We are a consumer brand selling character toys, and we want a small radio-controlled flapping-wing flyer for children of eight and up. They will fly it in living rooms and school halls. It is a dark, armoured robot creature with long, glowing red eyes. A contract maker will build it. It has throttle and left/right steering, and must fly straight when the stick is let go. Before launch the child should be able to set slow or fast flight by hand. The wings must come off and go back on without tools, for packing and after crashes. The motors must stop if the signal is lost or a wing is held.

It must work with our existing 27.145 MHz handset. The handset also charges it through a three-pole 1.25 mm PicoBlade lead (5 V, ground, charge lamp).

The maker is an ordinary toy factory with a tool room, presses, moulding, painting, printing, wire work, electronics assembly and packing lines. It buys from regional foam, film, metal, motor and battery suppliers.

| Need | Target or limit |
|---|---|
| Yearly volume | 50,000 |
| Span, wings level | 340 mm at most |
| Length | 250 mm at most |
| Flying mass | 12.5 g |
| Supply; drive power | 3.7 V; 1.3 W at most |
| Flight at cruise | 0.16 h |
| Recharge | within 45 min |
| Radio reach | 30 m |
| Drop on a hard floor | 1.5 m, still flies |
| Toy safety | EN 71-1, EN IEC 62115 |
| Factory price, without handset and box | 8 US dollars at most |

## Design

**Twelve grams to spend**

Mass decides most of this. Two wings of about 80 cm² each carry 12.5 g at 0.0125 × 9.81 / 0.016 = 7.7 N/m², which at a lift coefficient of 1 means about 3.6 m/s. That is brisk for a living room, so nothing may get heavier. The motors, cell, carbon and other bought parts take about 5.2 g.

The span limit would allow wings of 170 mm. A spar's inertia grows with the cube of its length, so the load at each turn of the stroke would rise by (170/150)³, or 1.46 times. I stop at 150 mm a side.

For the body I weigh a thin ABS shell against bead foam. Some 90 cm² of skin at 0.6 mm is 5.7 g in ABS. Foam walls of about 3 mm come to roughly 1.4 g with light beads of 0.045 g/cm³, and they also cushion the drop. Foam wins. It takes the sculpted armour in the mould and needs only two halves, glued at the seam over three pegs. It is a poor bearing housing, so everything that turns sits on its own chassis: a gear frame in front, a steering base and a tail mount behind, joined by a 1.4 mm square carbon tube of 0.16 g. A glass-filled nylon bar of that section would be more than ten times less stiff.

**Two wings from one crank**

A motor for each wing would add 1.6 g and need synchronising, so one coreless 6 × 14 mm motor drives both. At 25,000 rpm loaded, 27:1 gives 15.4 beats a second. I aim for 15, still to be proved in flight. One gear stage from a nine-tooth pinion would need 243 teeth, a 73 mm wheel at module 0.3. Two stages, 9:45 and 10:54, fit inside the body. Nylon and acetal alternate through the train, so no gear runs against its own material.

A 3.2 mm crank throw on 7.5 mm rocker arms swings the wings from about -5 to +47 degrees. The simplest crank has one pin for both rods, but the rods stand 52 degrees apart, so the wings would beat that far out of step. I use two crank positions 52 degrees apart. They are only 2.8 mm from each other and the rod eyes would collide in one plane, so the rods run on opposite faces of a web.

I allow 45 N mm for each wing at the turn of the stroke, an estimate to be tested. The crank is then near dead centre, so the motor hardly feels it, but the structure does. The rod leans to the arm, so its force is 6.3 N at the top and 7.6 N at the bottom. I design for 8 N.

- **Spar.** A 1 mm carbon rod sees 45 / 0.098 = 460 MPa, which pultruded carbon bears, as it breaks at about 1,500 MPa in bending.
- **Hinge pin.** Both rockers share one 1.5 mm steel pin standing out of a tower. It sees 8 × (1.3 + 4.9) = 50 N mm, or 150 MPa.
- **Crank shaft.** It is 1.8 mm and overhung, with at most 8 × (5.6 + 9.2) = 118 N mm, or 207 MPa. Its greased bore in the frame is 9 mm long, to take that couple.
- **Frame.** Both rods pull in front of the plate. A 1 mm plate strip 2.6 mm wide would see about 290 MPa, so a beam 1.1 mm wide and up to 6.7 mm deep joins hinge to crank. Stress falls to about 25 MPa in glass-filled nylon.

On average I expect the crank to need about 4 N mm, which the motor gives continuously. A stall gives 12.

The spar slips 6.5 mm into its rocker, and a springy latch catches a collar on it. A finger on the latch's knob frees the wing.

The wing film is 0.023 mm polyester, light enough to twist in the air at each stroke. Film of 0.05 mm could be cut on a steel-rule die, but would add 0.6 g for the pair. I accept laser cutting here. The maker has no laser, so the film supplier must deliver the wings ready cut, at a price still to be asked.

**Turning without a rudder**

A rudder would put a motor, or its linkage, beyond the tail hinge. I warp the wings instead. Both wing roots end in tabs buttoned over one post on the back. Moving the post 2.8 mm sideways pulls one root taut and slackens the other.

The post stands 9 mm behind a pivot and swings 18 degrees each way. I allow 3 N mm for the wings, and the centring spring adds 0.9. A 4 × 12 mm motor through 48:1 gives 4.4 N mm continuously. Its 28 ohm winding draws 0.13 A stalled, or 0.49 W against a rating of 0.5 W. At 3.7 V it can therefore push against moulded stops for as long as the child holds a turn, and no position sensor is needed. A full cell at 4.2 V makes that 0.63 W for a while, above the rating, so the firmware must pulse the motor to keep it to 0.5 W, and the heating is to be tested.

For slow or fast flight the tail pivots by hand through five clicked positions, from 15 degrees down to 5 up. Its film is 0.05 mm, stouter so that the free edge does not flutter, and it can be die-cut.

**Making 50,000, and closing the foam**

The price rules out turned pins and handed parts wherever one piece can serve twice. The nine pins come in four types, cold headed from wire. One rocker serves both wings and one lens both eyes. The small plastic pieces are moulded, mostly in simple two-part tools. Rocker and tail fork need a side core.

A 60 mAh cell sits on foam tape behind a 0.4 mm board that carries receiver, controller and charger. On its other side it is glued to a pad in the left half. On a flat pad a hard landing would load the glue alone, and a lithium cell that tears loose can be dented or shorted and catch fire. So foam walls about 2 mm thick stand 2 mm high round all four of its edges. With the wider pad they add about 0.05 g. With both motors stalled a full cell gives 1.1 A, or 18C against its 20C rating. Wire pairs run inside the foam. Only the aerial crosses a joint: it passes the end of the tail pivot, where trimming hardly bends it, and runs on along a tail rod. The switch and the charge socket open in the belly.

Crank, steering unit and tail joint are built on the bench. Crank and rockers are pinned to the gear frame, and the spine joins frame, steering unit and tail joint. The electronics are soldered complete. Lamps, cell, board and chassis go into the left half, and the right half is glued on. Tail rods and film follow, then the wings: each tab is buttoned on with the wing held along the body, and the spar is pushed home until it clicks. After that only the wings are made to come off. The cell cannot be reached without cutting the seam.

**Against the brief**

- **Volume:** the processes suit 50,000. Laser cutting the wing film is the slow one, and the film supplier has yet to confirm 100,000 wings a year.
- **Span:** met, about 302 mm over the film.
- **Length:** met, 216 mm, and 220 mm with the tail trimmed fully down.
- **Mass:** to be tested. I estimate 11.2 g with beads of 0.045 g/cm³. With a dense foam of 0.15 it would be 14.5 g, a miss, so the bead grade must be held.
- **Supply and drive power:** 3.7 V met. I expect 1.1 to 1.2 W at full throttle, to be tested.
- **Flight time:** a miss by my sums, to be tested. 0.06 Ah over 0.16 h allows 0.375 A on average, and long held turns eat into it. At the 0.4 A I reckon for the motors and 0.02 A for the electronics it lasts only 0.14 h, a miss, so the current must come down or a larger cell go in.
- **Recharge:** to be tested. 0.06 / 0.125 A is 29 minutes, plus the taper at the end.
- **Reach:** to be tested. The receiver is not yet built.
- **Handset:** the socket is the three-pole 1.25 mm PicoBlade its lead needs. Control at 27.145 MHz is not shown: the firmware must be written to the handset's code and tried with it.
- **Looks:** dark grey armour and 24 mm red eye lenses, each with a lamp, are drawn. How evenly they glow is to be tried.
- **Drop and toy safety:** to be tested.
- **Motor cut-off:** to be tested. The circuit can sense a held wing and cut both motors, but the firmware is not written.
- **Wings off by hand, hand-set speed:** provided.
- **Straight flight, stick released:** to be tested. The spring's 0.75 N mm at centre must overcome the friction of motor and gears.
- **Price:** not costed. Headed pins, shared parts, brushed motors and two-part tools serve it.

Weak spots remain. If a wing is held near the end of its stroke, with crank and rod 10 degrees from in line, the stalled motor pushes its rod with 12 / (3.2 × sin 10°) = 22 N, well above my 8 N, until the controller cuts in. That can bend the spar with 22 × 7 = 154 N mm, or 1,570 MPa, enough to break it. The stall current must be limited, or rods, pins and spars made stronger. The spar's 0.05 mm slip fit lets the wingtip move about 1 mm each way, and play in the hinge adds to that. I estimate the centre of mass at about 39 per cent of the root chord, just ahead of the 40 to 50 I want, so the cell and its pad must move back by about 5 mm, and down by about 3 mm to clear the steering base and gear. The foam walls round the cell grip only 2 mm of its 6 mm thickness. A cell that tears loose can catch fire, so before release the drop test must show that they hold it.

design.py (build123d, millimetres) builds the pieces and their assembly, and ends with product, the parts list, where each made piece names the folder of its shop programs. Its other words: bodies: what moves as one, the first standing still; joins: how the copies of a body hold; joints: a tree, each at 0 in the pose drawn; holds_by: the pair that keeps a setting, or hand, or load; stops: copies that meet at the end of a range; loops: pins that close a linkage; couples: gears, screws, belts and cables; springs: their two ends; cables: drawn only; order: each copy with the way it comes from, and how far; show: about six seconds of the product at work; window: a spring in windows of both bodies; slings: cloth or cord fast to two bodies; limbs: a latch, tab or flap that bends as part of its piece; yearly: how many are made in a year; spec: the ratings, loads, sizes and flows of such a product; drives: what moves each axis. Part 1 of 2:

FILE: design.py
"""Radio-controlled flapping-wing toy: a foam body round a geared crank drive, film wings, wing-warp steering and a tail that is trimmed by hand."""
import functools
from bisect import bisect
from itertools import accumulate
from math import acos, asin, atan2, cos, degrees, hypot, pi, radians, sin, tan

from build123d import *


# ---- Chassis. Its axes: u forward along the wings' root chord, v to the left, w up; zero where the spars meet the hinge.
HINGE_AT = (-1, 0, 43.1)
NOSE_UP = 18
DIHEDRAL = 26.5
HALF_SPAN = 150
SPINE, SPINE_BORE, SPINE_W, SPINE_LENGTH = 1.4, 0.8, -12.5, 69  # square carbon tube

# ---- Fits, on the diameter or end to end. Pivots and teeth are greased; all that is pressed goes home against a floor, a shoulder or a head.
RUN, MOULDED_RUN, GLUE, END_PLAY = 0.05, 0.1, 0.05, 0.1  # running on a steel pin; on a moulded one
PRESS, GLASS_PRESS = 0.04, 0.01  # glass-filled nylon hardly stretches: there the pins hold by their knurls
DRAFT, WALL, STOUT_WALL, LEAD = 1, 0.7, 0.8, 0.3  # the stout wall is for acetal and glass-filled nylon

MODULE, PRESSURE_ANGLE, BACKLASH = 0.3, 20, 0.03
PINION_TEETH, IDLER_TEETH, OUTPUT_TEETH, CRANK_TEETH = 9, 45, 10, 54  # 27 : 1 to the crank
STEER_TEETH, SECTOR_TEETH = 54, 72  # 48 : 1 to the lever
SHIFT, OUTPUT_SHIFT, TIP_CUT = 0.45, 0.4, {PINION_TEETH: 0.12, OUTPUT_TEETH: 0.06}  # in modules
FACE, LAYER_GAP, IDLER_LENGTH, STEER_HUB = 1, 0.4, 3.2, 4.6
DRIVE_PINION, STEER_PINION = (0.75, 2.5), (0.65, 1.8)  # bore and length; a flat punch presses each flush with its shaft's end
SPOKES, SPOKE, WHEEL_RIM, WHEEL_HUB = 5, 1, 1.4, 4.2  # count and width; the rim is measured from the pitch circle

# ---- Headed pins of cold-drawn wire: shank, length under the head, head
HINGE_PIN = (1.5, 10.6, 2.4)
CRANK_SHAFT, CRANK_BEARING = (1.8, 13.3, 2.8), 9  # it runs greased in the frame's own bore, of this length
GEAR_PIN = (0.8, 6.5, 1.6)
ROD_PIN, ROD_JOURNAL = (1.2, 3.5, 2.4), 1.8  # its shoulder sets the rod's end play
HEAD_HEIGHT, PIN_LEAD = 0.3, 0.15

# ---- Coreless motors: can diameter and length
DRIVE_MOTOR, STEER_MOTOR = (6, 14), (4, 12)
DRIVE_SHAFT_D, STEER_SHAFT_D, SHAFT_OUT, SHAFT_IN, LUG = 0.8, 0.7, 3, 3, 0.6

# ---- Flapping drive; all heights are along u. At 15 beats a second each wing turns back with up to 45 N mm, and each rod carries 6 to 8 N.
CRANK_DROP, THROW, ROD_LENGTH, ROD_THICK = 17, 3.2, 14.5, 1
MOTOR_SWING = 45  # the motor stands so far round the idler, to the right of the crank
PLATE_U, PLATE_THICK, STRIP = -7.4, 1, 2.6
RIB_THICK, RIB_FRONT, RIB_BACK, RIB_KNEE, RIB_ROOT = 1.1, -6.1, -12.4, -7, -8  # the beam between hinge and crank
EAR_W, EAR_V, EAR_HIGH, EAR_GRIP, EAR_TAPER = -9, 8.7, 2.6, 2.2, 5
TOWER_D, TOWER_FIN, FIN_U = 3.2, 4.3, -5.6
MOTOR_U, MOTOR_SEAT, MOTOR_HOLE = -9, 2.8, 4.2
BOSS_D, SPINE_SOCKET = 2.4, 4
CRANK_HUB_D, BEARING_D = 3.4, 3.6
GATE_PAD, GATE_PAD_D, GATE_SINK = (-2.2, 0), 1.6, 0.5  # on the crank gear, sunk so that the gate's vestige clears the rod
JOURNAL_D, KEY_D, KEY_FLAT, STAKE_D, STAKE_HIGH = 3.4, 3, 1.1, 3.7, 0.5  # the web's pin through the crank gear
EYE_WALL, SHANK, WEB_THICK = 0.8, 1.8, 2.4
ARM_THICK, HUB_D, HUB_LENGTH, ROCKER_ARM, ROCKER_DROOP = 1.8, 3, 3, 7.5, 54
SOCKET_END, SOCKET_DEPTH, SOCKET_D, SOCKET_TIP = 11.5, 6.5, 3, 2.3
GUSSET_AT, GUSSET_END = (6.8, -1.55), 10  # under the socket, from the end of the latch's slot
COLLAR_D, COLLAR = 2.8, 1  # on the spar, between the socket's mouth and the latch's barb
LATCH_ROOT, LATCH_DROP, LATCH_THICK, LATCH_FILLET, BARB, BARB_RAMP = 5.8, 2.5, 0.7, 0.5, 0.5, 40
KNOB_AT, KNOB_D = (14.8, -3.3), 2.6

# ---- Wings; outlines are (along the spar, behind it)
SPAR_D, TAB_THICK = 1, 0.1
FILM = 0.023  # stock polyester, thin enough to twist in the air at each stroke
WING_ROOT = [(17, 78), (13.5, 69), (24, -0.5)]
WING_EDGE = [(149, -0.5), (151, 6), (147.5, 15), (140, 28), (131, 38), (121, 46), (106, 55), (84, 66), (59, 74), (32, 79), (17, 78)]
TAB_END, TAB_WIDE, TAB_NOSE, TAB_CREASE, CREASE_R = 23, 6, 1.7, 1.9, 0.1  # the noses lie one on the other and hinge at their creases
TAB_SEAT, TAB_THROAT, TAB_ENTRY, TAB_SLIDE = 1.6, 0.9, (6, 3.1), 5.6  # a buttonhole that goes over the knob while the wing is held along the body, and clicks onto its neck
TAUT_FROM, TAUT_TO, WING_TWIST = (24, 78), (149, 1), 25  # the film is taut from tab to spar tip; what lies behind that line trails in the air

# ---- Steering; all heights are along w
POST_U, STEM, STEER_THROW = -71, 9, 18
STEER_SWING, DECK_THICK, DECK_END, DECK_BOSS, STEER_SEAT, STEER_HOLE = -35, 0.8, -68.5, 1.5, 3, 2.6
SECTOR_HALF, SECTOR_THICK, SECTOR_HOLE, STOP_R, STOP_D = 23, 1.2, (7.3, 3.4), 3.8, 1.4
DECK_GRIP = 5  # length of each of its two channels
PIVOT_BOSS = 2.5  # taller than the gear's, as the wings pull on the lever's pin
PEG_U, PEG_LONG, PEG_HIGH = -67, 1.2, 1.9
SPRING_WIRE, SPRING_R, SPRING_TURNS, SPRING_PITCH, SPRING_LEG, SPRING_PRELOAD = 0.2, 1.45, 3.5, 0.25, 10.5, 105
POST_D, POST_FLAT, POST_FOOT = 1.4, 0.4, -11.4
CAP_LONG, CAP_D, CAP_W, FLANGE_D = 5.8, 3, 1.2, 2.6  # the oval knob that holds both wings' tabs
NECK_D, NECK = 1.2, 0.4

# ---- Tail; its outline is (behind the root, to the side)
TAIL_ROOT, TAIL_RISE, TAIL_SPREAD = (-92.5, 0, 8.3), 17, 29
TAIL_ROD_D, TAIL_ROD_LENGTH, FORK_LENGTH, FORK_GRIP, FORK_WIDE, FORK_THICK = 0.7, 105, 10, 8, 2, 1.5
TAIL_SHANK, TAIL_FLOOR, SADDLE_GRIP, SADDLE_BACK = 1.8, 0.7, 4, 1.5
TRIM_AT, TRIM, CLICK = (11.5, -0.3), (-15, 5), 5  # the fork's pivot, as (x, z) from the root; down for fast flight, up for slow, in clicks of so many degrees
KNUCKLE, TONGUE, TRIM_STOP_R, TRIM_STOP_D = (3.3, 1.1), (6.8, FORK_THICK), 3.1, 1.2  # diameter and width; length and thickness
NOTCH, LEAF, ARCH_THICK, ARCH = 0.3, 0.7, 1.3, ((5.4, 4.2), (8.9, 5.4))  # the notched leaf hangs from an arch, whose corners are from the pivot
LEAF_TEETH = (NOTCH, NOTCH, NOTCH, 0.25, 0.2, NOTCH)  # heights, from the leaf's free end; those that the tongue passes are lower where the leaf is stiffer
TAIL_FRONT, TAIL_EDGE = 11, [(92, 51.6), (95.5, 41), (93.5, 28), (88.5, 15), (84.5, 0)]
TAIL_FILM = 0.05  # stouter than the wings', so that its free edge does not flutter

# ---- Eyes
EYE_AT, EYE_YAW, EYE_DIP, EYE_PITCH = (10.9, 9.7, 30.7), 12, 8, 8
EYE_LENGTH, EYE_HIGH, EYE_WALL_THICK, EYE_SINK, EYE_PLAY = 24, 6.4, 0.8, 0.5, 0.35
LED_Y, LED_D, LED_FLANGE, LED_LENGTH, LED_LEADS, LED_PITCH = 5.6, 3, (3.8, 1), 5.16, 6.5, 2.54  # T-1 lamps, back to back with their legs lapped

# ---- Electrics; places on the board are from its lower rear corner
BOARD_AT, BOARD, BOARD_CORNER = (-38, 1.1), (32, 15, 0.4), (10, 3.7)
SWITCH_AT, SWITCH, SLIDER, SWITCH_THROW = (5.5, 0.8), (6.7, 2.6, 1.4), (1.3, 1.5, 0.8), 1.5  # PCM12 slide switch
SOCKET_AT, SOCKET, SOCKET_OUT = (17.5, 3.6), (5.5, 5.5, 3.5), 4.45  # PicoBlade 53048, three poles: its middle pin, its sizes, and from the pins to its mouth
SOCKET_MOUTH, SOCKET_PITCH, SOCKET_PIN = (4.3, 3.4, 2.5), 1.25, (0.32, 2.4)  # PicoBlade
TAPE_AT, TAPE = (9, 9.3), (16, 10.5, 0.8)  # it holds the cell off the board's back and the socket's pins
CELL_AT, CELL = (-31, BOARD[2] + TAPE[2], 11.3), (20, 6, 12)
PAD_PITCH, WIRE_D, AERIAL_D = 1.8, 0.5, 0.15
PADS = {"aerial": (1.3, 13.5), "eyes": (15.5, 13.5), "steering": (20.2, 13.5), "cell": (25, 13.5), "motor": (29.4, 13.5)}

# ---- Body, left half. A lobe: how full its section is, rear tip (x, z), rows (x, half width, bottom, top, widest at), front tip.
SINK, FOAM_DRAFT = 1, 3
TRUNK = (2.3, (-70.5, 14.8), (-67, 4.3, 10.8, 18.6, 15), (-60, 8.2, 8.3, 22.3, 15.6), (-48, 11, 3.3, 28.1, 16.3), (-36, 12.5, -0.2, 33.5, 16.8), (-26, 13.5, -1, 36.3, 17.5), (-12, 13.5, 1.4, 38.8, 20.8), (-2, 13, 3.8, 39.3, 23.8), (8, 12, 7.8, 39.3, 25.8), (18, 9.5, 17.3, 37.8, 27.8), (26, 5.5, 22.8, 35.3, 28.8), (30.3, 29.3))
HELMET = (2.3, (-27, 32.3), (-20, 12, 28.3, 36.3, 32.8), (-11, 14, 30.3, 38.5, 34.8), (-3, 13.7, 32.3, 39.3, 36.3), (6, 13, 32.8, 39.3, 36.6), (14, 11.8, 32.5, 39.1, 36.1), (21, 9.8, 31.5, 38.1, 35), (27, 6.5, 30.5, 36.8, 33.8), (32.6, 33.6))
CROWN = (2.6, (-38, 29.8), (-27, 7, 27.8, 37.1, 32.8), (-15, 9.3, 30.8, 39.8, 35.8), (-4, 9.3, 31.8, 41.1, 37.3), (6, 9, 32.8, 41.1, 37.5), (15, 7.8, 32.8, 40.1, 36.8), (23, 5.7, 32.3, 38.3, 35.6), (30, 34.8))
RIDGE = (3, (4, 38.8), (9, 5.5, 35.8, 41.5, 39.3), (15, 5.7, 35.8, 40.9, 38.8), (21, 4.5, 34.8, 39.5, 37.5), (27, 36.3))
CREST = (3, (5, 39.8), (10, 2.6, 37.3, 42.1, 40.3), (16, 2.8, 36.8, 41.5, 39.8), (22, 2.2, 35.8, 40, 38.3), (28.5, 36.5))
JAW = (2.6, (-10, 21.3), (-4, 13.5, 16.3, 25.8, 21.3), (4, 15, 16.3, 25.8, 21.8), (14, 13.3, 16.8, 26.1, 22.5), (22, 10.3, 18.3, 26.6, 23.5), (28, 5.5, 21.8, 27.5, 25), (31.7, 26))
CHEST = (2.3, (-14, 11.8), (-8, 12.5, 4.5, 20.8, 12.3), (-1, 13.2, 5.1, 20.8, 12.8), (8, 11.3, 6.6, 20.8, 13.8), (15, 7, 9.8, 19.8, 14.8), (19.3, 15.3))
KEEL = (2.3, (-74, 2.5), (-72.5, 3.1, 0.7, 5, 2.6), (-68, 5, 0.1, 6.3, 2.8), (-57, 8.5, -0.8, 9.8, 4), (-45, 12, -1.5, 14.3, 6.3), (-35, 13.5, -1.7, 16.3, 7.5), (-23, 7.8))
ABDOMEN = (2.1, (-89.3, 8.5), (-87, 4.7, 4.5, 12.4, 8.6), (-82, 7.9, 2.7, 15.3, 9), (-75, 9.9, 2.4, 17.1, 9.8), (-68, 10.5, 3.4, 17.7, 10.6), (-61, 9.7, 5.6, 17.1, 11.6), (-53.5, 12.5))
LOBES = (TRUNK, HELMET, CROWN, RIDGE, CREST, JAW, CHEST, KEEL, ABDOMEN)
ROOMS = (  # the hollow: trunk, cheek, keel, chest, crown, lower and upper flank, gills, haunch and waist; it leaves walls of about 3
    (2.2, (-78.5, 5.6), (-74, 7.1, 5.5, 14.1, 9.8), (-63, 6.1, 7.7, 15.4, 11.4), (-58, 5, 10.5, 19.8, 13.6), (-49, 8.1, 4.3, 25.1, 19), (-39, 9.5, 3.1, 30.1, 18.7), (-25, 10.6, 2.8, 34.5, 16.9), (-8, 10.5, 5.4, 37.5, 20.7), (-2, 10.4, 6.8, 33.5, 25.8), (8, 8.3, 11.2, 38.7, 21.7), (16, 6.1, 19.2, 38.4, 24.6), (26.6, 30.5)),
    (2.3, (-58.5, 20.5), (-37, 10.4, 13.4, 26.8, 18.9), (-26, 10.6, 8.1, 33.3, 21.9), (-5, 10.6, 18.1, 37.3, 20.5), (2, 10.4, 19.1, 35, 20.6), (14, 8.9, 19.7, 24.8, 21.7), (26.5, 25.4)),
    (2.1, (-71, 3.2), (-50, 6.9, 2.7, 9.2, 4.1), (-45, 9.1, 2.7, 13.4, 5.1), (-35, 10.4, 2.7, 17, 5.8), (-26.5, 6.7)),
    (2.1, (-20, 6.4), (-1, 10.2, 8, 19.2, 12.7), (8, 8, 9.8, 20.4, 13.7), (15.8, 15.9)),
    (3.1, (-38, 25.3), (-30, 3, 21.8, 32.9, 24.3), (-19, 6.9, 20.1, 36, 31.7), (-7, 7.6, 19.8, 37.9, 34.2), (5, 7, 16.3, 38.2, 35.2), (18, 4.9, 24.2, 36.6, 34.4), (26.3, 32.5)),
    (2.6, (-63, 16.3), (-52, 8, 15.8, 22.4, 19.4), (-39, 10.5, 14.4, 22.5, 17.7), (-31, 11.4, 11.7, 25.8, 16.8), (-27, 11.6, 11.3, 27.1, 16.1), (-16.5, 18.4)),
    (3.3, (-49, 24.3), (-41, 7.7, 21.7, 28.1, 24.2), (-34, 9.7, 20.6, 29.4, 22.7), (-27, 11.1, 16.8, 29.5, 21.9), (-23, 11.6, 15.6, 28.5, 21), (-15, 11.6, 17.2, 28.9, 19.5), (-2, 20.3)),
    (2.4, (-22, 36), (-12, 11.7, 17.8, 34.6, 24.2), (-4, 11.5, 18.8, 33.5, 21.9), (2, 10.5, 14.9, 32.1, 23.7), (8, 11.2, 20.1, 24.7, 21.5), (11, 9.7, 19, 23.3, 22), (21, 4.9, 22.6, 31.7, 23.9), (27, 25.1)),
    (2, (-78.5, 13.5), (-76, 6.8, 6.4, 13.5, 9.7), (-63, 4.1, 4.3, 16.4, 13.4), (-58, 5.7, 9, 21.3, 16), (-41, 9.2)),
    (2.5, (-78.5, 8.2), (-57, 2.6, 3, 9.5, 5.3), (-54, 2.6, 5.2, 20, 7.9), (-40, 8)),
)
# An armour plate on the trunk: rows (x and degrees above the widest line at its rim; the same where it runs in under the next plate; how far the rim stands proud).
SHOULDER = ((-40.5, 90, -30, 90, 1.1), (-37.5, 62, -27, 74, 1.2), (-32, 48, -24, 62, 1.5), (-25, 41, -21, 55, 1.5), (-16, 35, -15, 48, 1.2))
UPPER_FLANK = ((-50.5, 90, -38, 90, 1.1), (-47.5, 62, -36, 68, 1.3), (-42.5, 39, -32, 54, 1.8), (-36.5, 31, -27, 46, 1.9), (-30.5, 24, -21, 40, 1.9), (-26, 12, -16.5, 29, 1.9), (-21.5, -1, -14.5, 19, 1.8), (-16.5, -9, -12, 11, 1.7), (-11.5, -13, -8, 0, 1.5))
LOWER_FLANK = ((-67.5, 90, -48, 90, 1.3), (-64, 52, -46, 68, 1.4), (-59, 15, -43, 47, 1.8), (-53, 7, -39.5, 38, 1.8), (-46.5, 1, -35.5, 33, 1.8), (-40, -6, -31, 28, 1.8), (-33, -13, -26, 16, 1.8), (-25, -19, -21, 1, 1.6))
OUTER_GILL = ((-17, 46, -8, 43, 1.9), (-17.3, 31, -6.5, 28, 2.2), (-15.3, 19, -4.5, 17, 2.3), (-11.5, 5, -1.5, 8, 2.5), (-6.5, -11, 1.5, 0, 2.3), (2, -24, 6, -9, 1.6))
INNER_GILL = ((-8, 31, -6.3, 33, 2.2), (-6.3, 19, -2.5, 26, 2.6), (-3, 10, 1.5, 17, 2.7), (1.5, 0, 4.5, 8, 2.6), (9, -12, 10, -6, 1.7))
PLATES, SCALED = (SHOULDER, UPPER_FLANK, LOWER_FLANK, OUTER_GILL, INNER_GILL), (UPPER_FLANK, LOWER_FLANK)
PLATE_SINK, PLATE_TUCK, PLATE_LEAN, PLATE_BEVEL = 0.8, 0.35, 20, 35  # how deep it is rooted; height of its inner edge; lean of its wall, and of its ends
RIM, RIM_STEP = 1.3, 0.5  # the rim flattens toward the back, where it would hold in the mould
SCALE_D, SCALE_PITCH, SCALE_ROW, SCALE_PROUD, SCALE_TILT, SCALE_TAPER, SCALE_SLOPE = 2.6, 2.7, 2.1, 0.2, 14, 20, 63  # they overlap downward, and end where the back is too steep to leave the mould
GILL_RIBS, GILL_RIB, RIB_PROUD = (0.17, 0.29, 0.41, 0.53, 0.65, 0.77), 0.5, 0.45  # places, as shares of the outer gill's length; radius; height
# A limb or rib: the lobe it lies on, and rows (x, z, radius, how far it stands proud).
LIMBS = (
    (TRUNK, (-23, 15.3, 1, 1.2), (-17.5, 14.7, 1, 1.7), (-12.5, 15, 1, 1.7), (-7, 18, 0.9, 1.3)),  # waist ribs
    (TRUNK, (-23.5, 12.8, 0.9, 1.1), (-18, 12.2, 0.9, 1.5), (-12.5, 12.5, 0.9, 1.7), (-7.5, 15.3, 0.8, 1.4)),
    (TRUNK, (-20.7, 9.3, 1.5, 2), (-17.5, 9.4, 1.7, 2.6), (-14.5, 9.5, 1.5, 2.5)),  # hip
    (TRUNK, (-27.3, 3.5, 0.9, 2.5), (-23, 4.8, 1.2, 3.1), (-18, 6.1, 1.4, 3.5), (-13.3, 6.3, 1.5, 3.9)),  # thigh
    (TRUNK, (-13.9, 7, 1.3, 3.2), (-15, 4.7, 1.2, 3.9), (-19, 1, 1, 5)),  # shin
    *((TRUNK, (-12.6 + 2 * k, 10.4 + k, 0.5, 1), (-11.2 + 2.2 * k, 8.8 + k, 0.5, 1.3 + 0.3 * k), (-10.2 + 2.4 * k, 7 + 1.1 * k, 0.5, 1.4 + 0.6 * k)) for k in range(2)),  # ribs behind the chest
    (TRUNK, (-54, 14.6, 0.7, 0.8), (-49, 14, 0.7, 1.1), (-44.5, 13.1, 0.7, 1.1), (-40, 12.2, 0.6, 1)),  # rib under the lower flank
    (ABDOMEN, (-78, 4.3, 0.5, 0.6), (-70, 4.8, 0.7, 1.4), (-64, 6.5, 0.7, 1.5), (-58, 9.2, 0.5, 0.9)),  # rim of the abdomen
)
FOOT = ((-21.5, 7, 0.4, 0.9), (-19.5, 7.6, 0.5, 1.2), (-16.5, 7, 0.5, 1))  # rows (x, y, z, radius); it stands on both feet and the flat of its belly
LIMB_ROOT, LIMB_LEAN = 6, 4  # depth of its sides, in radii, and their lean
BELLY_PLATE, BELLY_PROUD = ((-60, 1.5, -60, 4.8), (-47, 1.6, -47, 6.8), (-31, 2.8, -31, 7.8)), 1.1  # rows (x, z of one edge, x, z of the other)
DIMPLES = ((ABDOMEN, -62.5, 13, 7.5, 5, 0.9), (ABDOMEN, -70.5, 9.1, 8, 3.2, 0.6), (KEEL, -41, 9.8, 8, 2, 0.3), (JAW, 18.5, 22.4, 2.8, 2.2, 0.5))  # lobe, x, z, length, height, depth
FANGS, FANG_D = ((29.5, 30.6), (29.7, 28.2)), 2.4
SLOT_LONG, WELL_V, WELL_W = 7.4, 9.5, -8  # across the crown, for rockers and rods
ROD_ROOM = (3.2, 7, 7.3)  # length, height and depth, where the left rod's shank swings past the edge of the well
TOWER_SLOT, POST_SLOT = (-8.8, 2.1), (3.3, 4.1)
LEVER_ROOM, STEM_ROOM, HUB_ROOM, GEAR_ROOM = (7, 4.2, 4.5), (4.2, 6.4, 4.7), (4.8, 0.45), 0.8  # for the swing of the steering lever; a dome over its pin, and its gap; round the gears
KNUCKLE_ROOM, FORK_SLOT = (1.1, 0.25, 6.6, 5.4), (10, 2.2, 1.1)  # x and z from the tail's pivot, length and height; length, height at the pivot and depth
EAR_PAD, EAR_PAD_TAPER, WIRE_PAD, LED_PAD_D = (9.5, 10), 20, (8, 5), 8
CELL_PAD, CELL_GRIP = (26, 17), 2  # its rim stands so high round the cell's edges, clear of the cell's wires and the steering gear
PEGS, PEG_D, PEG_OUT, PEG_TAPER = ((27.8, 33.4), (17.3, 18.6), (-80.5, 13.2)), 2.2, 1.2, 10  # on the left half's seam; the right half has their sockets
PORT_PLAY, PORT_HIGH = 0.4, 12  # round switch and socket, in the belly
DISH_D, WIRE_GROOVE = 22, (-1, 21.8, 18, 1.2, 11.4)  # a ball that makes room for a fingertip at the switch; x, z, length, height and floor of the groove for the eyes' wires

# ---- Sizes that follow
CHASSIS = Pos(HINGE_AT) * Rot(0, -NOSE_UP, 0)
GEARBOX = CHASSIS * Plane.YZ.location
TAIL = Rot(0, TAIL_RISE, 0) * Rot(0, 0, 180)


def polar(r, angle, about=(0, 0)):
    return (about[0] + r * cos(radians(angle)), about[1] + r * sin(radians(angle)))


def heading(a, b):
    return degrees(atan2(b[1] - a[1], b[0] - a[0]))


def centres(count, other=PINION_TEETH):
    return MODULE * (count + other) / 2


def meshed(angle, count, here, there, other):
    """The angle of the gear at there, of other teeth, that runs with the one at here."""
    return heading(there, here) + 180 / other - (angle - heading(here, there)) * count / other


def at(place, *point):
    return (place * Pos(*point)).position


CRANK = (0, -CRANK_DROP)
IDLER = polar(centres(CRANK_TEETH, OUTPUT_TEETH), -90, CRANK)
MOTOR = polar(centres(IDLER_TEETH), 90 + MOTOR_SWING, IDLER)
IDLER_U = PLATE_U + LAYER_GAP
CRANK_U = IDLER_U + FACE + LAYER_GAP
ROD_U = WEB_THICK / 2 + END_PLAY + ROD_THICK / 2
PIN_U = ROD_U + ROD_THICK / 2 + END_PLAY
BEARING_END = PLATE_U - CRANK_BEARING
SHAFT_U = BEARING_END - END_PLAY
TOWER_U = -HUB_LENGTH - END_PLAY
IDLER_PIN_U = IDLER_U + IDLER_LENGTH + END_PLAY
LEFT_LUG = polar(ROCKER_ARM, DIHEDRAL - ROCKER_DROOP)
RIGHT_LUG = (-LEFT_LUG[0], LEFT_LUG[1])
LUG_REACH = hypot(LEFT_LUG[0], LEFT_LUG[1] + CRANK_DROP)
CRANK_PHASE = heading(CRANK, RIGHT_LUG) - heading(CRANK, LEFT_LUG)  # the two crank pins stand as far apart as the rods, so the wings beat together
CRANK_ANGLE = heading(CRANK, RIGHT_LUG) - degrees(acos((LUG_REACH**2 + THROW**2 - ROD_LENGTH**2) / (2 * LUG_REACH * THROW)))
RIGHT_THROW, LEFT_THROW = polar(THROW, CRANK_ANGLE, CRANK), polar(THROW, CRANK_ANGLE - CRANK_PHASE, CRANK)
IDLER_ANGLE = meshed(CRANK_ANGLE, CRANK_TEETH, CRANK, IDLER, OUTPUT_TEETH)
FILM_W = -SPAR_D / 2 - FILM / 2
NECK_W = TAB_CREASE * tan(radians(DIHEDRAL)) - (SPAR_D / 2 + FILM) / cos(radians(DIHEDRAL)) - TAB_THICK / 2  # between the two tabs' noses
BARB_X = SOCKET_END + COLLAR + END_PLAY / 2
TAUT_LINE = Pos(*TAUT_FROM) * Rot(0, 0, heading(TAUT_FROM, TAUT_TO))
PIVOT = (POST_U + STEM, 0)
STEER_GEAR = polar(centres(SECTOR_TEETH), 0, PIVOT)
STEER_ROTOR = polar(centres(STEER_TEETH), STEER_SWING, STEER_GEAR)
STEER_ANGLE = meshed(0, SECTOR_TEETH, PIVOT, STEER_GEAR, PINION_TEETH)
DECK_W = SPINE_W + (SPINE + GLUE) / 2 + DECK_THICK
STEER_W = DECK_W + DECK_BOSS + END_PLAY
LEVER_W = DECK_W + PIVOT_BOSS + END_PLAY
DECK_HUBS = ((PIVOT, LEVER_W), (STEER_GEAR, STEER_W))
STEER_PIN_W = STEER_W + STEER_HUB + END_PLAY
STEER_MOTOR_W = STEER_W + FACE - SHAFT_OUT
SECTOR_W = STEER_W + FACE + LAYER_GAP
PEG_WIDE = 2 * SPRING_R - SPRING_WIRE
SPINE_END = PLATE_U - PLATE_THICK - SPINE_LENGTH
SADDLE = tuple(at(CHASSIS, SPINE_END, 0, SPINE_W) - Vector(TAIL_ROOT))[::2]
CHANNEL = SPINE + GLUE + 2 * WALL
TRIM_STOPS = [polar(TRIM_STOP_R, way * degrees(asin((TONGUE[1] + TRIM_STOP_D) / 2 / TRIM_STOP_R)) - end, TRIM_AT) for way, end in zip((1, -1), TRIM)]
TAIL_ARCH = [TRIM_STOPS[0], *((TRIM_AT[0] + x, TRIM_AT[1] + z) for x, z in ARCH), polar(SPINE / 2 + WALL, NOSE_UP + 120, SADDLE)]
# Underside of the tail fork, as (x, z) from the tail's root: tip, root and knuckle
TAIL_UNDER = [(x, z - TAIL_ROD_D / 2 - TAIL_FLOOR) for x, z in (polar(-FORK_LENGTH - 2, -TAIL_RISE), (0, 0), (TRIM_AT[0], 0))]
ON_BOARD = Plane((BOARD_AT[0], BOARD[2], BOARD_AT[1]), x_dir=(1, 0, 0), z_dir=(0, -1, 0)).location
LEFT_EYE = Pos(EYE_AT) * Rot(0, 0, -EYE_YAW) * Rot(0, EYE_DIP, 0) * Rot(EYE_PITCH - 90, 0, 0)
RIGHT_EYE = Pos(EYE_AT[0], -EYE_AT[1], EYE_AT[2]) * Rot(0, 0, EYE_YAW) * Rot(0, EYE_DIP, 0) * Rot(90 - EYE_PITCH, 0, 0)
BASE = (Align.CENTER, Align.CENTER, Align.MIN)


# ---------------------------------------------------------------- sculpted forms
def between(keys, rows, key):
    """The row at key, on curves that pass through the given rows and never overshoot them."""
    k = min(max(bisect(keys, key) - 1, 0), len(keys) - 2)
    rate = lambda i: [(b - a) / (keys[i + 1] - keys[i]) for a, b in zip(rows[i], rows[i + 1])]
    slope = lambda i: [2 * p * q / (p + q) if p * q > 0 else 0 for p, q in zip(rate(max(i - 1, 0)), rate(min(i, len(keys) - 2)))]
    h = keys[k + 1] - keys[k]
    t = (key - keys[k]) / h
    return [(1 + 2 * t) * (1 - t) ** 2 * a + t * (1 - t) ** 2 * h * p + t * t * (3 - 2 * t) * b + t * t * (t - 1) * h * q for a, b, p, q in zip(rows[k], rows[k + 1], slope(k), slope(k + 1))]


def along(rows, t):
    return between(range(len(rows)), rows, t * (len(rows) - 1))


@functools.cache
def arch(form, x):
    """A lobe's section at x, from belly to back. It starts just behind the seam and leans in by the draft."""
    full, (x0, z0), *rows, (x1, z1) = form
    turn = lambda v: acos(max(-1, min(1, (x0 + x1 - 2 * v) / (x1 - x0))))
    half, low, high, mid = between([0, *(turn(r[0]) for r in rows), pi], [(-SINK, z0, z0, z0), *(r[1:] for r in rows), (-SINK, z1, z1, z1)], turn(x))
    points = []
    for k in range(201):
        rise, along = abs(sin(k * pi / 200)) ** (2 / full), cos(k * pi / 200)
        reach = (low if along > 0 else high) - mid
        lean = min(tan(radians(FOAM_DRAFT)) * (half + SINK) / abs(reach), 0.4)
        points.append((x, (half + SINK) * rise - SINK, mid + reach * abs(along) ** (2 / full) * (1 - lean * rise)))
    return points


def flank(form, x, z):
    points = arch(form, x)
    return between([p[2] for p in points], points, z)[1]


def bow(points):
    curve = Edge.make_spline([Vector(p) for p in points], parameters=list(range(len(points))))
    return Wire([curve, Edge.make_line(points[-1], points[0])])


def lobe(form):
    x0, x1, sections = form[1][0], form[-1][0], []
    for k in range(21):
        fine = arch(form, (x0 + x1) / 2 - (x1 - x0) / 2 * cos(0.03 + (pi - 0.06) * k / 20))
        run = [0, *accumulate(hypot(b[1] - a[1], b[2] - a[2]) for a, b in zip(fine, fine[1:]))]
        sections.append(bow([tuple(between(run, fine, run[-1] * j / 16)) for j in range(17)]))
    return Solid.make_loft(sections).split(Plane.XZ, Keep.BOTTOM)


def belly_plate():
    """A cushion that follows the keel, with its edges and ends sunk into it."""
    swell = lambda t: (1 - abs(2 * t - 1) ** 3) ** 0.7
    spots = lambda count: [(1 - cos(pi * k / count)) / 2 for k in range(count + 1)]
    sections = []
    for t in spots(12):
        xa, za, xb, zb = along(BELLY_PLATE, t)
        across = [(xa + (xb - xa) * s, za + (zb - za) * s, (0.1 + 0.9 * swell(t)) * swell(s)) for s in spots(8)]
        sections.append(bow([(x, flank(KEEL, x, z) - PLATE_SINK + (BELLY_PROUD + PLATE_SINK) * rise, z) for x, z, rise in across]))
    return Solid.make_loft(sections)


def on_trunk(x, angle):
    """The point of the trunk at x, so many degrees above its widest line, and the way out of it there."""
    def point(x, angle):
        points = arch(TRUNK, x)
        return Vector(*between([heading((-SINK, points[100][2]), p[1:]) for p in points], points, angle))
    here = point(x, angle)
    return here, (point(x + 0.1, angle) - here).cross(point(x, angle - 1) - here).normalized()


@functools.cache
def field(plate, t):
    """The face of a plate at t of its length, from the rim inward: rows (distance from the rim, point, way out)."""
    xa, low, xb, high, proud = along(plate, t)
    ground = [on_trunk(xa + (xb - xa) * k / 6, low + (high - low) * k / 6) for k in range(7)]
    points = [point + out * (PLATE_TUCK + (proud - RIM_STEP * ground[0][1].Y - PLATE_TUCK) * (1 - (k / 6) ** 2)) for k, (point, out) in enumerate(ground)]
    way = on_trunk(*along(plate, t + 0.01)[:2])[0] - ground[0][0]
    slant = max(sin(radians(way.get_angle(points[1] - points[0]))), 0.5)
    return [0, *accumulate((b - a).length * slant for a, b in zip(points, points[1:]))], [(*point, *out) for point, (_, out) in zip(points, ground)]


def on_plate(plate, t, inward):
    row = between(*field(plate, t), inward)
    return Vector(row[:3]), Vector(row[3:]).normalized()


def armour(plate):
    """A shingle: a steep wall, a flat rim, and a face that falls away under the next plate."""
    sections = []
    for k in range(17):
        t = k / 16
        wide, deep = field(plate, t)[0][-1], along(plate, t)[-1] + PLATE_SINK
        rim = min(RIM, wide / 2)
        (edge, out), face = on_plate(plate, t, 0), [on_plate(plate, t, rim + (wide - rim) * j / 5) for j in range(6)]
        (inner, up), (tuck, back) = face[0], face[-1]
        away, step = (edge - inner).normalized(), RIM_STEP * max(out.Y, 0.1) ** 2
        corners = [tuck, tuck - (back - (tuck - face[-2][0]).normalized()) * (PLATE_TUCK + PLATE_SINK), edge + out * (step - deep) + away * deep * tan(radians(PLATE_LEAN)), edge + out * step, inner + up * step + away * rim / 3, inner]
        runs = [[point for point, _ in face], *zip(corners, corners[1:])]
        if k in (0, 16):
            way = (on_plate(plate, abs(t - 0.01), 0)[0] - edge).normalized()
            square = (tuck - edge).cross(face[2][1] + way * tan(radians(PLATE_BEVEL)))
            runs = [[point - way * (point - edge).dot(square) / way.dot(square) for point in run] for run in runs]
        sections.append(Wire([Edge.make_spline(list(run), parameters=list(range(len(run)))) for run in runs]))
    return Solid.make_loft(sections).split(Plane.XZ, Keep.BOTTOM)


def scales(plate):
    """Tilted discs in staggered rows along a plate."""
    found, steps = [], 64
    for row in range(8):
        inward = RIM + SCALE_D / 2 + SCALE_ROW * row
        line = [on_plate(plate, k / steps, min(inward, field(plate, k / steps)[0][-1]))[0] for k in range(steps + 1)]
        run = [0, *accumulate((b - a).length for a, b in zip(line, line[1:]))]
        for k in range(int(run[-1] / SCALE_PITCH) - 1):
            t = between(run, [[j / steps] for j in range(steps + 1)], run[-1] - SCALE_PITCH * (k + 0.8 + row % 2 / 2))[0]
            if inward + SCALE_ROW / 2 < field(plate, t)[0][-1]:
                point, out = on_plate(plate, t, inward)
                if out.Y > cos(radians(SCALE_SLOPE)):
                    ahead = Vector(0.2, 0, 1) - out * out.dot(Vector(0.2, 0, 1))
                    axis = out + ahead.normalized() * tan(radians(SCALE_TILT))
                    found.append(Solid.make_cone(SCALE_D / 2, SCALE_D / 2 + tan(radians(SCALE_TAPER)), 1, Plane(point + out * SCALE_PROUD, x_dir=axis.cross(ahead).cross(axis), z_dir=-axis)))
    return found


def ridge(rows):
    """A round back through rows (x, y, z, radius), with round ends and with sides that run down into the body."""
    run = [0, *accumulate(hypot(b[0] - a[0], b[2] - a[2]) for a, b in zip(rows, rows[1:]))]
    sections, root = [], LIMB_ROOT * max(row[3] for row in rows)
    for k in range(17):
        s = run[-1] * (1 - cos(0.08 + (pi - 0.16) * k / 16)) / 2
        (x, y, z, full), ahead = between(run, rows, s), between(run, rows, s + 0.01)
        r = full * (1 - max(1 - min(s, run[-1] - s) / full, 0) ** 2) ** 0.5
        centre, side = Vector(x, y - full, z), Vector(ahead[2] - z, 0, x - ahead[0]).normalized()
        tops = [centre + side * r * way * cos(radians(LIMB_LEAN)) + Vector(0, r * sin(radians(LIMB_LEAN)), 0) for way in (1, -1)]
        feet = [top + side * way * root * tan(radians(LIMB_LEAN)) - Vector(0, root, 0) for top, way in zip(tops, (1, -1))]
        sections.append(Wire([Edge.make_line(feet[0], tops[0]), Edge.make_three_point_arc(tops[0], centre + Vector(0, r, 0), tops[1]), Edge.make_line(tops[1], feet[1]), Edge.make_line(feet[1], feet[0])]))
    return Solid.make_loft(sections)


def limb(form, *rows):
    return ridge([(x, flank(form, x, z) + proud, z, r) for x, z, r, proud in rows])


def gill_rib(t):
    wide = field(OUTER_GILL, t)[0][-1]
    return ridge([(*(point + out * RIB_PROUD), GILL_RIB) for point, out in (on_plate(OUTER_GILL, t, RIM + (wide - RIM) * share) for share in (0.08, 0.5, 0.93))])


def dimple(form, x, z, long, high, deep):
    """A spindle that sinks into a lobe's side at (x, z)."""
    here, ahead, above = (Vector(x + dx, flank(form, x + dx, z + dz), z + dz) for dx, dz in ((0, 0), (0.1, 0), (0, 0.1)))
    out, r = (above - here).cross(ahead - here).normalized(), (high**2 / 4 + deep**2) / (2 * deep)
    with BuildPart() as p:
        with BuildSketch(Plane.XZ):
            Ellipse(r * long / high, r)
            split(bisect_by=Plane.XZ, keep=Keep.BOTTOM)
        revolve(axis=Axis.X)
    return Plane(here + out * (r - deep), x_dir=ahead - here, z_dir=out).location * p.part


def armoured(plate):
    """A plate with its scales or ribs."""
    with BuildPart() as p:
        add(armour(plate))
        if plate in SCALED:
            add(scales(plate))
        if plate == OUTER_GILL:
            add([gill_rib(t) for t in GILL_RIBS])
    return p.part


@functools.cache
def skin():
    """The outside of the left half, solid, with the seat of the eye and the sole that it lies on."""
    seat = [LEFT_EYE * Wire.make_ellipse(EYE_LENGTH / 2 + more, EYE_HIGH / 2 + more) for more in (EYE_PLAY, EYE_PLAY + 0.4)]
    with BuildPart() as p:
        for form in LOBES:
            add(lobe(form))
        add(belly_plate())
        add([dimple(*sizes) for sizes in DIMPLES], mode=Mode.SUBTRACT)
        for rows in LIMBS:
            add(limb(*rows))
        add(ridge(FOOT).split(Plane.XZ, Keep.BOTTOM))
        for x, z in FANGS:
            add((Pos(x, -SINK / 4, z) * Rot(90, 0, 0) * Solid.make_sphere(FANG_D / 2)).split(Plane.XZ, Keep.BOTTOM))
        add(Solid.make_loft([seat[0], Pos(0, 8, 0) * seat[1]], ruled=True), mode=Mode.SUBTRACT)
        split(bisect_by=Plane.XY.rotated((DRAFT / 2, 0, 0)))
        for plate in PLATES:
            add(armoured(plate))
    return p.part


def across(place, x, z, long, high, y0, y1, draft=FOAM_DRAFT, corner=0.8):
    """A block that stands across the body from y0 to y1 and narrows toward y1; long and high are its sizes at y0."""
    with BuildPart() as p:
        with BuildSketch(Plane(place * Plane((x, y0, z), x_dir=(1, 0, 0), z_dir=(0, y1 - y0, 0)).location)):
            RectangleRounded(long, high, corner)
        extrude(amount=abs(y1 - y0), taper=draft)
    return p.part


def rod(a, b, d):
    return Solid.make_cylinder(d / 2, (Vector(b) - Vector(a)).length, Plane(a, z_dir=Vector(b) - Vector(a)))


def ball(centre, d):
    return Pos(centre) * Rot(0, 90, 0) * Rot(0, 0, -90) * Solid.make_sphere(d / 2)


@functools.cache
def room(left):
    """The hollow of a half, drawn as on the left, with the pads for the frame's ear and the eye's lamp left standing, and in the left half the cell's."""
    with BuildPart() as p:
        for form in ROOMS:
            add(lobe(form))
        add(across(CHASSIS, PLATE_U - PLATE_THICK / 2, EAR_W, *EAR_PAD, EAR_V + 4, EAR_V - EAR_GRIP, draft=EAR_PAD_TAPER, corner=4.5), mode=Mode.SUBTRACT)
        add(Solid.make_cone(LED_PAD_D / 2, LED_PAD_D / 2 + 1, 4, Plane((EYE_AT[0], LED_Y + LED_FLANGE[1], EYE_AT[2]), z_dir=(0, 1, 0))), mode=Mode.SUBTRACT)
        if left:  # the cell's pocket is sunk into this pad and leaves walls round it
            floor = CELL_AT[1] + CELL[1]
            add(across(Location(), CELL_AT[0], CELL_AT[2], *CELL_PAD, floor + 5, floor - CELL_GRIP, corner=4), mode=Mode.SUBTRACT)
    return p.part


def wire_pad():
    """The left half's pad for the eyes' wires."""
    return across(Location(), *WIRE_GROOVE[:2], *WIRE_PAD, WIRE_GROOVE[4] + 1.3, WIRE_GROOVE[4] - 2 * WIRE_D, corner=2)


def pegs(more):
    return [Solid.make_cone(PEG_D / 2 + more, PEG_D / 2 + more - PEG_OUT * tan(radians(PEG_TAPER)), PEG_OUT + 2 * more, Plane((x, 0, z), z_dir=(0, 1, 0))) for x, z in PEGS]


def wheel_room(place, count):
    """A lens round a gear's teeth."""
    with BuildPart() as p:
        with BuildSketch(Plane.XZ):
            Ellipse(MODULE * (count + 1) / 2 + GEAR_ROOM, 4 * FACE)
            split(bisect_by=Plane.YZ, keep=Keep.BOTTOM)
        revolve(axis=Axis.Z)
    return place * p.part


def fork_slot():
    """A wedge through the abdomen's tip, in which the tail fork swings."""
    long, high, deep = FORK_SLOT
    down, up = (long * tan(radians(end)) for end in TRIM)
    with BuildPart() as p:
        with BuildSketch(Plane.XZ.offset(1)):
            Polygon((0, high / 2), (-long, up + high / 2), (-long, down - high / 2), (0, -high / 2), align=None)
        extrude(amount=-1 - deep, taper=FOAM_DRAFT)
    return Pos(TAIL_ROOT) * Pos(TRIM_AT[0], 0, TRIM_AT[1] + AERIAL_D / 2) * p.part


def pockets(left):
    """Seats and openings that are sunk from the seam, drawn as on the left."""
    led = lambda y: (EYE_AT[0], y, EYE_AT[2])
    on_tail = lambda point, angle=0: Pos(TAIL_ROOT) * Pos(point[0], 0, point[1]) * Rot(0, -angle, 0)
    flare = 2 * (GLUE + (EAR_GRIP + 1) * tan(radians(EAR_TAPER)))
    found = [
        across(CHASSIS, 0, WELL_W / 2 + 1, SLOT_LONG, 2 - WELL_W, -1, WELL_V),
        across(CHASSIS, TOWER_SLOT[0] / 2 - 1, -3, -TOWER_SLOT[0] - 2, 12, -1, TOWER_SLOT[1]),
        across(CHASSIS, (RIB_BACK + 1) / 2, -3, -RIB_BACK - 1, 10, -1, RIB_THICK),
        across(CHASSIS, PLATE_U - PLATE_THICK / 2, EAR_W, PLATE_THICK + flare, EAR_HIGH + 2 * GLUE + 2 * tan(radians(EAR_TAPER)), EAR_V - EAR_GRIP - 1, EAR_V, draft=EAR_TAPER, corner=0.35),
        across(CHASSIS, PLATE_U - PLATE_THICK / 2, EAR_W, PLATE_THICK + 2.5, EAR_HIGH + 2.5, EAR_V - EAR_GRIP - 1, EAR_V - EAR_GRIP + 2 * LEAD, draft=35, corner=1.3),  # its lead-in
        wheel_room(GEARBOX * Pos(*IDLER, IDLER_U + FACE / 2), IDLER_TEETH),
        across(CHASSIS, POST_U + 2 * END_PLAY, -3, POST_SLOT[0], 10, -1, POST_SLOT[1]),
        across(CHASSIS, POST_U + 2 * END_PLAY, (POST_FOOT + SECTOR_W + SECTOR_THICK) / 2, *STEM_ROOM[:2], -1, STEM_ROOM[2]),
        across(CHASSIS, POST_U + LEVER_ROOM[0] / 2 - 1, SECTOR_W, *LEVER_ROOM[:2], -1, LEVER_ROOM[2]),
        ball(at(CHASSIS, PIVOT[0], -LEAD, STEER_PIN_W + HEAD_HEIGHT + HUB_ROOM[1] - HUB_ROOM[0] / 2), HUB_ROOM[0]),
        rod(led(3), led(LED_Y + LED_FLANGE[1] + (0 if left else LEAD)), LED_FLANGE[0] + 0.8),
        rod(led(3), led(EYE_AT[1] + 1), LED_D + (GLUE if left else 2 * LEAD)),
        across(on_tail(SADDLE, NOSE_UP), (SADDLE_GRIP - SADDLE_BACK) / 2, 0, SADDLE_GRIP + SADDLE_BACK + 1.5, CHANNEL + 1, -1, CHANNEL / 2 + 0.2),
        across(on_tail(TRIM_AT), *KNUCKLE_ROOM, -1, CHANNEL / 2),
        fork_slot(),
        ball((BOARD_AT[0] + SWITCH_AT[0], -SINK, BOARD_AT[1] - DISH_D / 2), DISH_D),
    ]
    if left:
        x, z, long, high, floor = WIRE_GROOVE
        found += [ON_BOARD * Solid.extrude(Face(board_outline().wire().offset_2d(GLUE)), (0, 0, BOARD[2] + 1)),
                  across(Location(), CELL_AT[0], CELL_AT[2], CELL[0] + 1.5, CELL[2] + 1, 0.4, CELL_AT[1] + CELL[1]),
                  across(CHASSIS, ROD_U, WELL_W, *ROD_ROOM[:2], -1, ROD_ROOM[2]),
                  across(Location(), x, z, long, high + 0.4, floor - 4, floor, corner=0.5),
                  rod(at(on_tail(TRIM_AT), 0, 0, 0), at(on_tail(TRIM_AT), 0, ROD_PIN[1] - KNUCKLE[1] / 2 + END_PLAY, 0), ROD_PIN[0] + 2 * WALL + GLUE)]
    else:
        found += [*(across(Location(), BOARD_AT[0] + x, BOARD_AT[1], wide + 3 * PORT_PLAY, PORT_HIGH, -1, high + PORT_PLAY, corner=0.5) for x, (wide, _, high) in ((SWITCH_AT[0], SWITCH), (SOCKET_AT[0], SOCKET))),
                  *pegs(END_PLAY)]
    return found


@functools.cache
def shell(left):
    with BuildPart() as p:
        add(skin())
        add(room(left), mode=Mode.SUBTRACT)
    return p.part


def body_half(left):
    with BuildPart() as p:
        add(shell(left))
        if left:
            add([wire_pad(), *(peg.mirror(Plane.XZ) for peg in pegs(0))])
        add(pockets(left), mode=Mode.SUBTRACT)
        if not left:
            mirror(about=Plane.XZ, mode=Mode.REPLACE)
    return p.part


def make_left_body_half():
    return body_half(True)


def make_right_body_half():
    return body_half(False)


def eye_dome(inset):
    with BuildPart() as p:
        with BuildSketch(Plane.XZ):
            with Locations((0, -EYE_SINK)):
                Ellipse(EYE_LENGTH / 2 - 2.2 * inset, EYE_HIGH / 2 - inset)
            split(bisect_by=Plane.XZ.offset(EYE_SINK))
        revolve(axis=Axis((0, 0, -EYE_SINK), (1, 0, 0)))
        split(bisect_by=Plane.XY)
    return p.part


def make_eye_lens():
    with BuildPart() as p:
        add(eye_dome(0))
        add(eye_dome(EYE_WALL_THICK), mode=Mode.SUBTRACT)
    return p.part


# ---------------------------------------------------------------- features that the small pieces share
def boss(centre, d, start, end, draft=0):
    """A round boss or hole along z, of diameter d at its end."""
    foot = d + 2 * abs(end - start) * tan(radians(draft))
    place = Plane((*centre, start), z_dir=(0, 0, end - start))
    return Solid.make_cone(foot / 2, d / 2, abs(end - start), place) if draft else Solid.make_cylinder(d / 2, abs(end - start), place)


def lead_in(place, d):
    """The mouth of a bore that runs from place along its z."""
    return place * Solid.make_cone(d / 2 + LEAD, d / 2, LEAD / tan(radians(30)))


def pin_hole(centre, d, mouth, floor):
    """A hole along z from mouth to floor, with a lead-in as deep as a pin's point."""
    place = Plane((*centre, mouth), z_dir=(0, 0, floor - mouth))
    return boss(centre, d, mouth, floor) + Solid.make_cone(d / 2 + PIN_LEAD, d / 2, 2 * PIN_LEAD, place)


def link(a, da, b, db):
    """The outline round two circles."""
    turn = degrees(acos((da - db) / 2 / hypot(b[0] - a[0], b[1] - a[1])))
    way = heading(a, b)
    with BuildSketch() as s:
        with BuildLine():
            ThreePointArc(polar(da / 2, way + turn, a), polar(da / 2, way + 180, a), polar(da / 2, way - turn, a))
            Line(polar(da / 2, way - turn, a), polar(db / 2, way - turn, b))
            ThreePointArc(polar(db / 2, way - turn, b), polar(db / 2, way, b), polar(db / 2, way + turn, b))
            Line(polar(db / 2, way + turn, b), polar(da / 2, way + turn, a))
        make_face()
    return s.sketch


def keyed(d, flat):
    """A circle with a flat toward +x."""
    with BuildSketch() as s:
        Circle(d / 2)
        split(bisect_by=Plane.YZ.offset(flat), keep=Keep.BOTTOM)
    return s.sketch

@functools.cache
def toothed(count):
    """A spur gear's outline, with a tooth on +x."""
    shift, tip_cut = (OUTPUT_SHIFT if count in (OUTPUT_TEETH, CRANK_TEETH) else SHIFT) * (1 if count in TIP_CUT else -1), TIP_CUT.get(count, 0)
    pitch, angle = MODULE * count / 2, radians(PRESSURE_ANGLE)
    base, root, tip = pitch * cos(angle), pitch + MODULE * (shift - 1.25), pitch + MODULE * (1 + shift - tip_cut)
    involute = lambda r: tan(acos(base / r)) - acos(base / r)
    half = lambda r: degrees((MODULE * (pi / 2 + 2 * shift * tan(angle)) - BACKLASH) / (2 * pitch) + involute(pitch) - involute(r))
    run_out = root + 0.35 * MODULE  # below this the gap is rounded
    foot = max(base, run_out)
    radii = [foot + (tip - foot) * (k / 4) ** 1.5 for k in range(5)]
    with BuildLine() as tooth:
        for side in (1, -1):
            Spline([polar(r, side * half(r)) for r in radii])
            if foot > run_out:
                Line(polar(foot, side * half(foot)), polar(run_out, side * half(foot)))
        Line(polar(tip, half(tip)), polar(tip, -half(tip)))
        ThreePointArc(polar(run_out, half(foot)), polar(root, 180 / count), polar(run_out, 360 / count - half(foot)))
    with BuildSketch() as s:
        add(Face(Wire([edge.rotate(Axis.Z, k * 360 / count) for k in range(count) for edge in tooth.edges()])))
    return s.sketch


def headed_pin(d, length, head):
    with BuildPart() as p:
        with BuildSketch(Plane.XZ):
            Polygon((0, -length), (d / 2 - PIN_LEAD, -length), (d / 2, 2 * PIN_LEAD - length), (d / 2, 0), (head / 2, 0), (head / 2, HEAD_HEIGHT), (0, HEAD_HEIGHT), align=None)
        revolve(axis=Axis.Z)
        fillet(p.edges().filter_by(GeomType.CIRCLE).sort_by(Axis.Z)[-1], HEAD_HEIGHT / 2)
    return p.part


# ---------------------------------------------------------------- flapping drive
def make_hinge_pin():
    return headed_pin(*HINGE_PIN)


def make_crank_shaft():
    return headed_pin(*CRANK_SHAFT)


def make_gear_pin():
    return headed_pin(*GEAR_PIN)


def make_rod_pin():
    with BuildPart() as p:
        add(headed_pin(*ROD_PIN))
        add(boss((0, 0), ROD_JOURNAL, 0, WEB_THICK / 2 - PIN_U))
    return p.part


def beam():
    """The rods' forces close through it, from the crank's bearing up to the tower."""
    back, side = PLATE_U - PLATE_THICK, lambda u: RIB_THICK / 2 - abs(u - PLATE_U) * tan(radians(DRAFT / 2))
    foot, tower = CRANK_HUB_D / 2 + LAYER_GAP - CRANK_DROP, LEAD - TOWER_D / 2
    with BuildPart() as p:
        with BuildSketch(Plane.YZ) as s:
            Polygon((0, back), (-TOWER_D / 2, back), (RIB_KNEE, RIB_BACK), (-CRANK_DROP, RIB_BACK), (-CRANK_DROP, back), (foot, back), (foot, PLATE_U), (foot + 1, RIB_FRONT), (RIB_ROOT, RIB_FRONT),
                    (tower, TOWER_U), (0, TOWER_U), align=None)
            fillet([v for v in s.vertices() if abs(v.X - RIB_ROOT) < 0.01], STOUT_WALL)
        extrude(amount=RIB_THICK, both=True)
        with BuildSketch(Plane.XZ):  # drafted from the plate both ways
            Polygon(*((way * side(u), u) for way in (1, -1) for u in (RIB_BACK, PLATE_U, 0)[::way]), align=None)
        extrude(amount=CRANK_DROP, mode=Mode.INTERSECT)
    return p.part


def front_holes():
    """The frame's blind holes that open forward, for the idler's pin and the hinge pin."""
    return [pin_hole(IDLER, GEAR_PIN[0] - GLASS_PRESS, IDLER_U - END_PLAY, IDLER_PIN_U - GEAR_PIN[1]),
            pin_hole((0, 0), HINGE_PIN[0] - GLASS_PRESS, TOWER_U, -TOWER_U - HINGE_PIN[1])]


def make_gear_frame():
    back, sleeve_d = PLATE_U - PLATE_THICK, DRIVE_MOTOR[0] + GLUE + 2 * STOUT_WALL
    socket_d, ear_tip = SPINE + 2.5 * STOUT_WALL, EAR_HIGH / 2 - EAR_GRIP * tan(radians(EAR_TAPER))
    with BuildPart() as p:
        with BuildSketch(Plane.XY.offset(back)):  # tower, ears and motor plate
            add(link((0, 0), STRIP, IDLER, STRIP))
            add(link((0, SPINE_W), socket_d + LEAD, CRANK, BEARING_D + LEAD))
            add(link(MOTOR, sleeve_d + 0.2, IDLER, STRIP - 0.1))
            add(link(MOTOR, sleeve_d - 1, CRANK, BEARING_D))
            with Locations((0, EAR_W)):
                Rectangle(2 * (EAR_V - EAR_GRIP), EAR_HIGH)
            for side in (1, -1):
                Polygon(*((side * v, EAR_W + side * w) for v, w in ((EAR_V - EAR_GRIP, -EAR_HIGH / 2), (EAR_V, -ear_tip), (EAR_V, ear_tip), (EAR_V - EAR_GRIP, EAR_HIGH / 2))), align=None)
        extrude(amount=PLATE_THICK)
        with BuildSketch(Plane.XY.offset(FIN_U)):  # fin over the hinge
            add(link((0, 0), TOWER_D - 1, (0, TOWER_FIN - 0.4), 0.8))
        extrude(amount=PLATE_THICK)
        add(beam())
        add(boss((0, 0), TOWER_D, back, TOWER_U))
        add(boss(IDLER, BOSS_D, PLATE_U, IDLER_U - END_PLAY))
        add(boss(IDLER, BOSS_D, back, IDLER_PIN_U - GEAR_PIN[1] - STOUT_WALL, DRAFT))
        add(boss(CRANK, BEARING_D, back, BEARING_END, DRAFT / 2))
        add(boss((0, SPINE_W), socket_d, back, back - SPINE_SOCKET, DRAFT))
        add(boss(MOTOR, sleeve_d, back, MOTOR_U - MOTOR_SEAT, DRAFT / 2))
        with BuildSketch(Plane.XY.offset(back)):
            with Locations((0, SPINE_W)):
                Rectangle(SPINE + GLUE, SPINE + GLUE)
        extrude(amount=-SPINE_SOCKET, mode=Mode.SUBTRACT)
        with BuildSketch(Plane.XY.offset(back - SPINE_SOCKET)):
            with Locations((0, SPINE_W)):
                Rectangle(SPINE + GLUE + 2 * LEAD, SPINE + GLUE + 2 * LEAD)
        extrude(amount=2 * LEAD, taper=30, mode=Mode.SUBTRACT)
        add(boss(MOTOR, DRIVE_MOTOR[0] + GLUE, MOTOR_U, MOTOR_U - MOTOR_SEAT), mode=Mode.SUBTRACT)
        add(lead_in(Pos(*MOTOR, MOTOR_U - MOTOR_SEAT), DRIVE_MOTOR[0] + GLUE), mode=Mode.SUBTRACT)
        add([*front_holes(), pin_hole(CRANK, CRANK_SHAFT[0] + RUN, BEARING_END, PLATE_U)], mode=Mode.SUBTRACT)
        with Locations(MOTOR):
            Hole(MOTOR_HOLE / 2)
    return p.part


def pinion(bore, length):
    with BuildPart() as p:
        extrude(toothed(PINION_TEETH), amount=length)
        add(pin_hole((0, 0), bore, 0, length), mode=Mode.SUBTRACT)
    return p.part


def make_pinion():
    return pinion(*DRIVE_PINION)


def windows(count):
    """The openings between a wheel's spokes; the first lies on +x."""
    with BuildSketch() as s:
        Circle(MODULE * count / 2 - WHEEL_RIM)
        Circle(WHEEL_HUB / 2, mode=Mode.SUBTRACT)
        with PolarLocations(0, SPOKES, 180):
            Rectangle(MODULE * count, SPOKE, align=(Align.MIN, Align.CENTER), mode=Mode.SUBTRACT)
        fillet(s.vertices(), SPOKE / 2)
    return s.sketch


def cluster(count, small, length):
    with BuildPart() as p:
        with BuildSketch():
            add(toothed(count))
            add(windows(count), mode=Mode.SUBTRACT)
        extrude(amount=FACE)
        extrude(toothed(small), amount=length)
        add(boss((0, 0), MODULE * (small + 3), FACE, FACE + LAYER_GAP - 2 * END_PLAY))  # shroud at the pinion's root
        add(pin_hole((0, 0), GEAR_PIN[0] + RUN, length, 0), mode=Mode.SUBTRACT)
    return p.part


def make_idler_gear():
    return cluster(IDLER_TEETH, OUTPUT_TEETH, IDLER_LENGTH)


def crank_key(d, u, more=0):
    """The section of the web's pin at u; its flat faces the shaft."""
    return Pos(THROW, 0, u) * Rot(0, 0, 180) * keyed(d + more, KEY_FLAT + more / 2)


def shaft_seat():
    """The crank gear's blind hole, on whose floor the shaft sets the crank's end play."""
    return pin_hole((0, 0), CRANK_SHAFT[0] - PRESS, PLATE_U + END_PLAY, SHAFT_U + CRANK_SHAFT[1])


def make_crank_gear():
    with BuildPart() as p:
        with BuildSketch(Plane.XY.offset(CRANK_U)):
            add(toothed(CRANK_TEETH))
            add(windows(CRANK_TEETH).faces().sort_by(Axis.X)[:-1], mode=Mode.SUBTRACT)
        extrude(amount=FACE)
        add(boss((0, 0), CRANK_HUB_D, CRANK_U, PLATE_U + END_PLAY))
        with BuildSketch(Plane.XY.offset(-PIN_U)):  # cheek from hub to crank pin
            add(link((0, 0), CRANK_HUB_D, (THROW, 0), KEY_D + 2 * STOUT_WALL))
        extrude(amount=CRANK_U + PIN_U)
        with BuildSketch(Plane.XY.offset(-PIN_U - GATE_SINK)):
            add(link((0, 0), GATE_PAD_D + 0.2, GATE_PAD, GATE_PAD_D))
        extrude(amount=CRANK_U + PIN_U + GATE_SINK)
        extrude(crank_key(KEY_D, CRANK_U, -PRESS), amount=-PIN_U - CRANK_U, mode=Mode.SUBTRACT)
        extrude(crank_key(STAKE_D, CRANK_U, -PRESS), amount=STAKE_HIGH, mode=Mode.SUBTRACT)  # the staked head lies flush, clear of the idler
        add(shaft_seat(), mode=Mode.SUBTRACT)
    return p.part
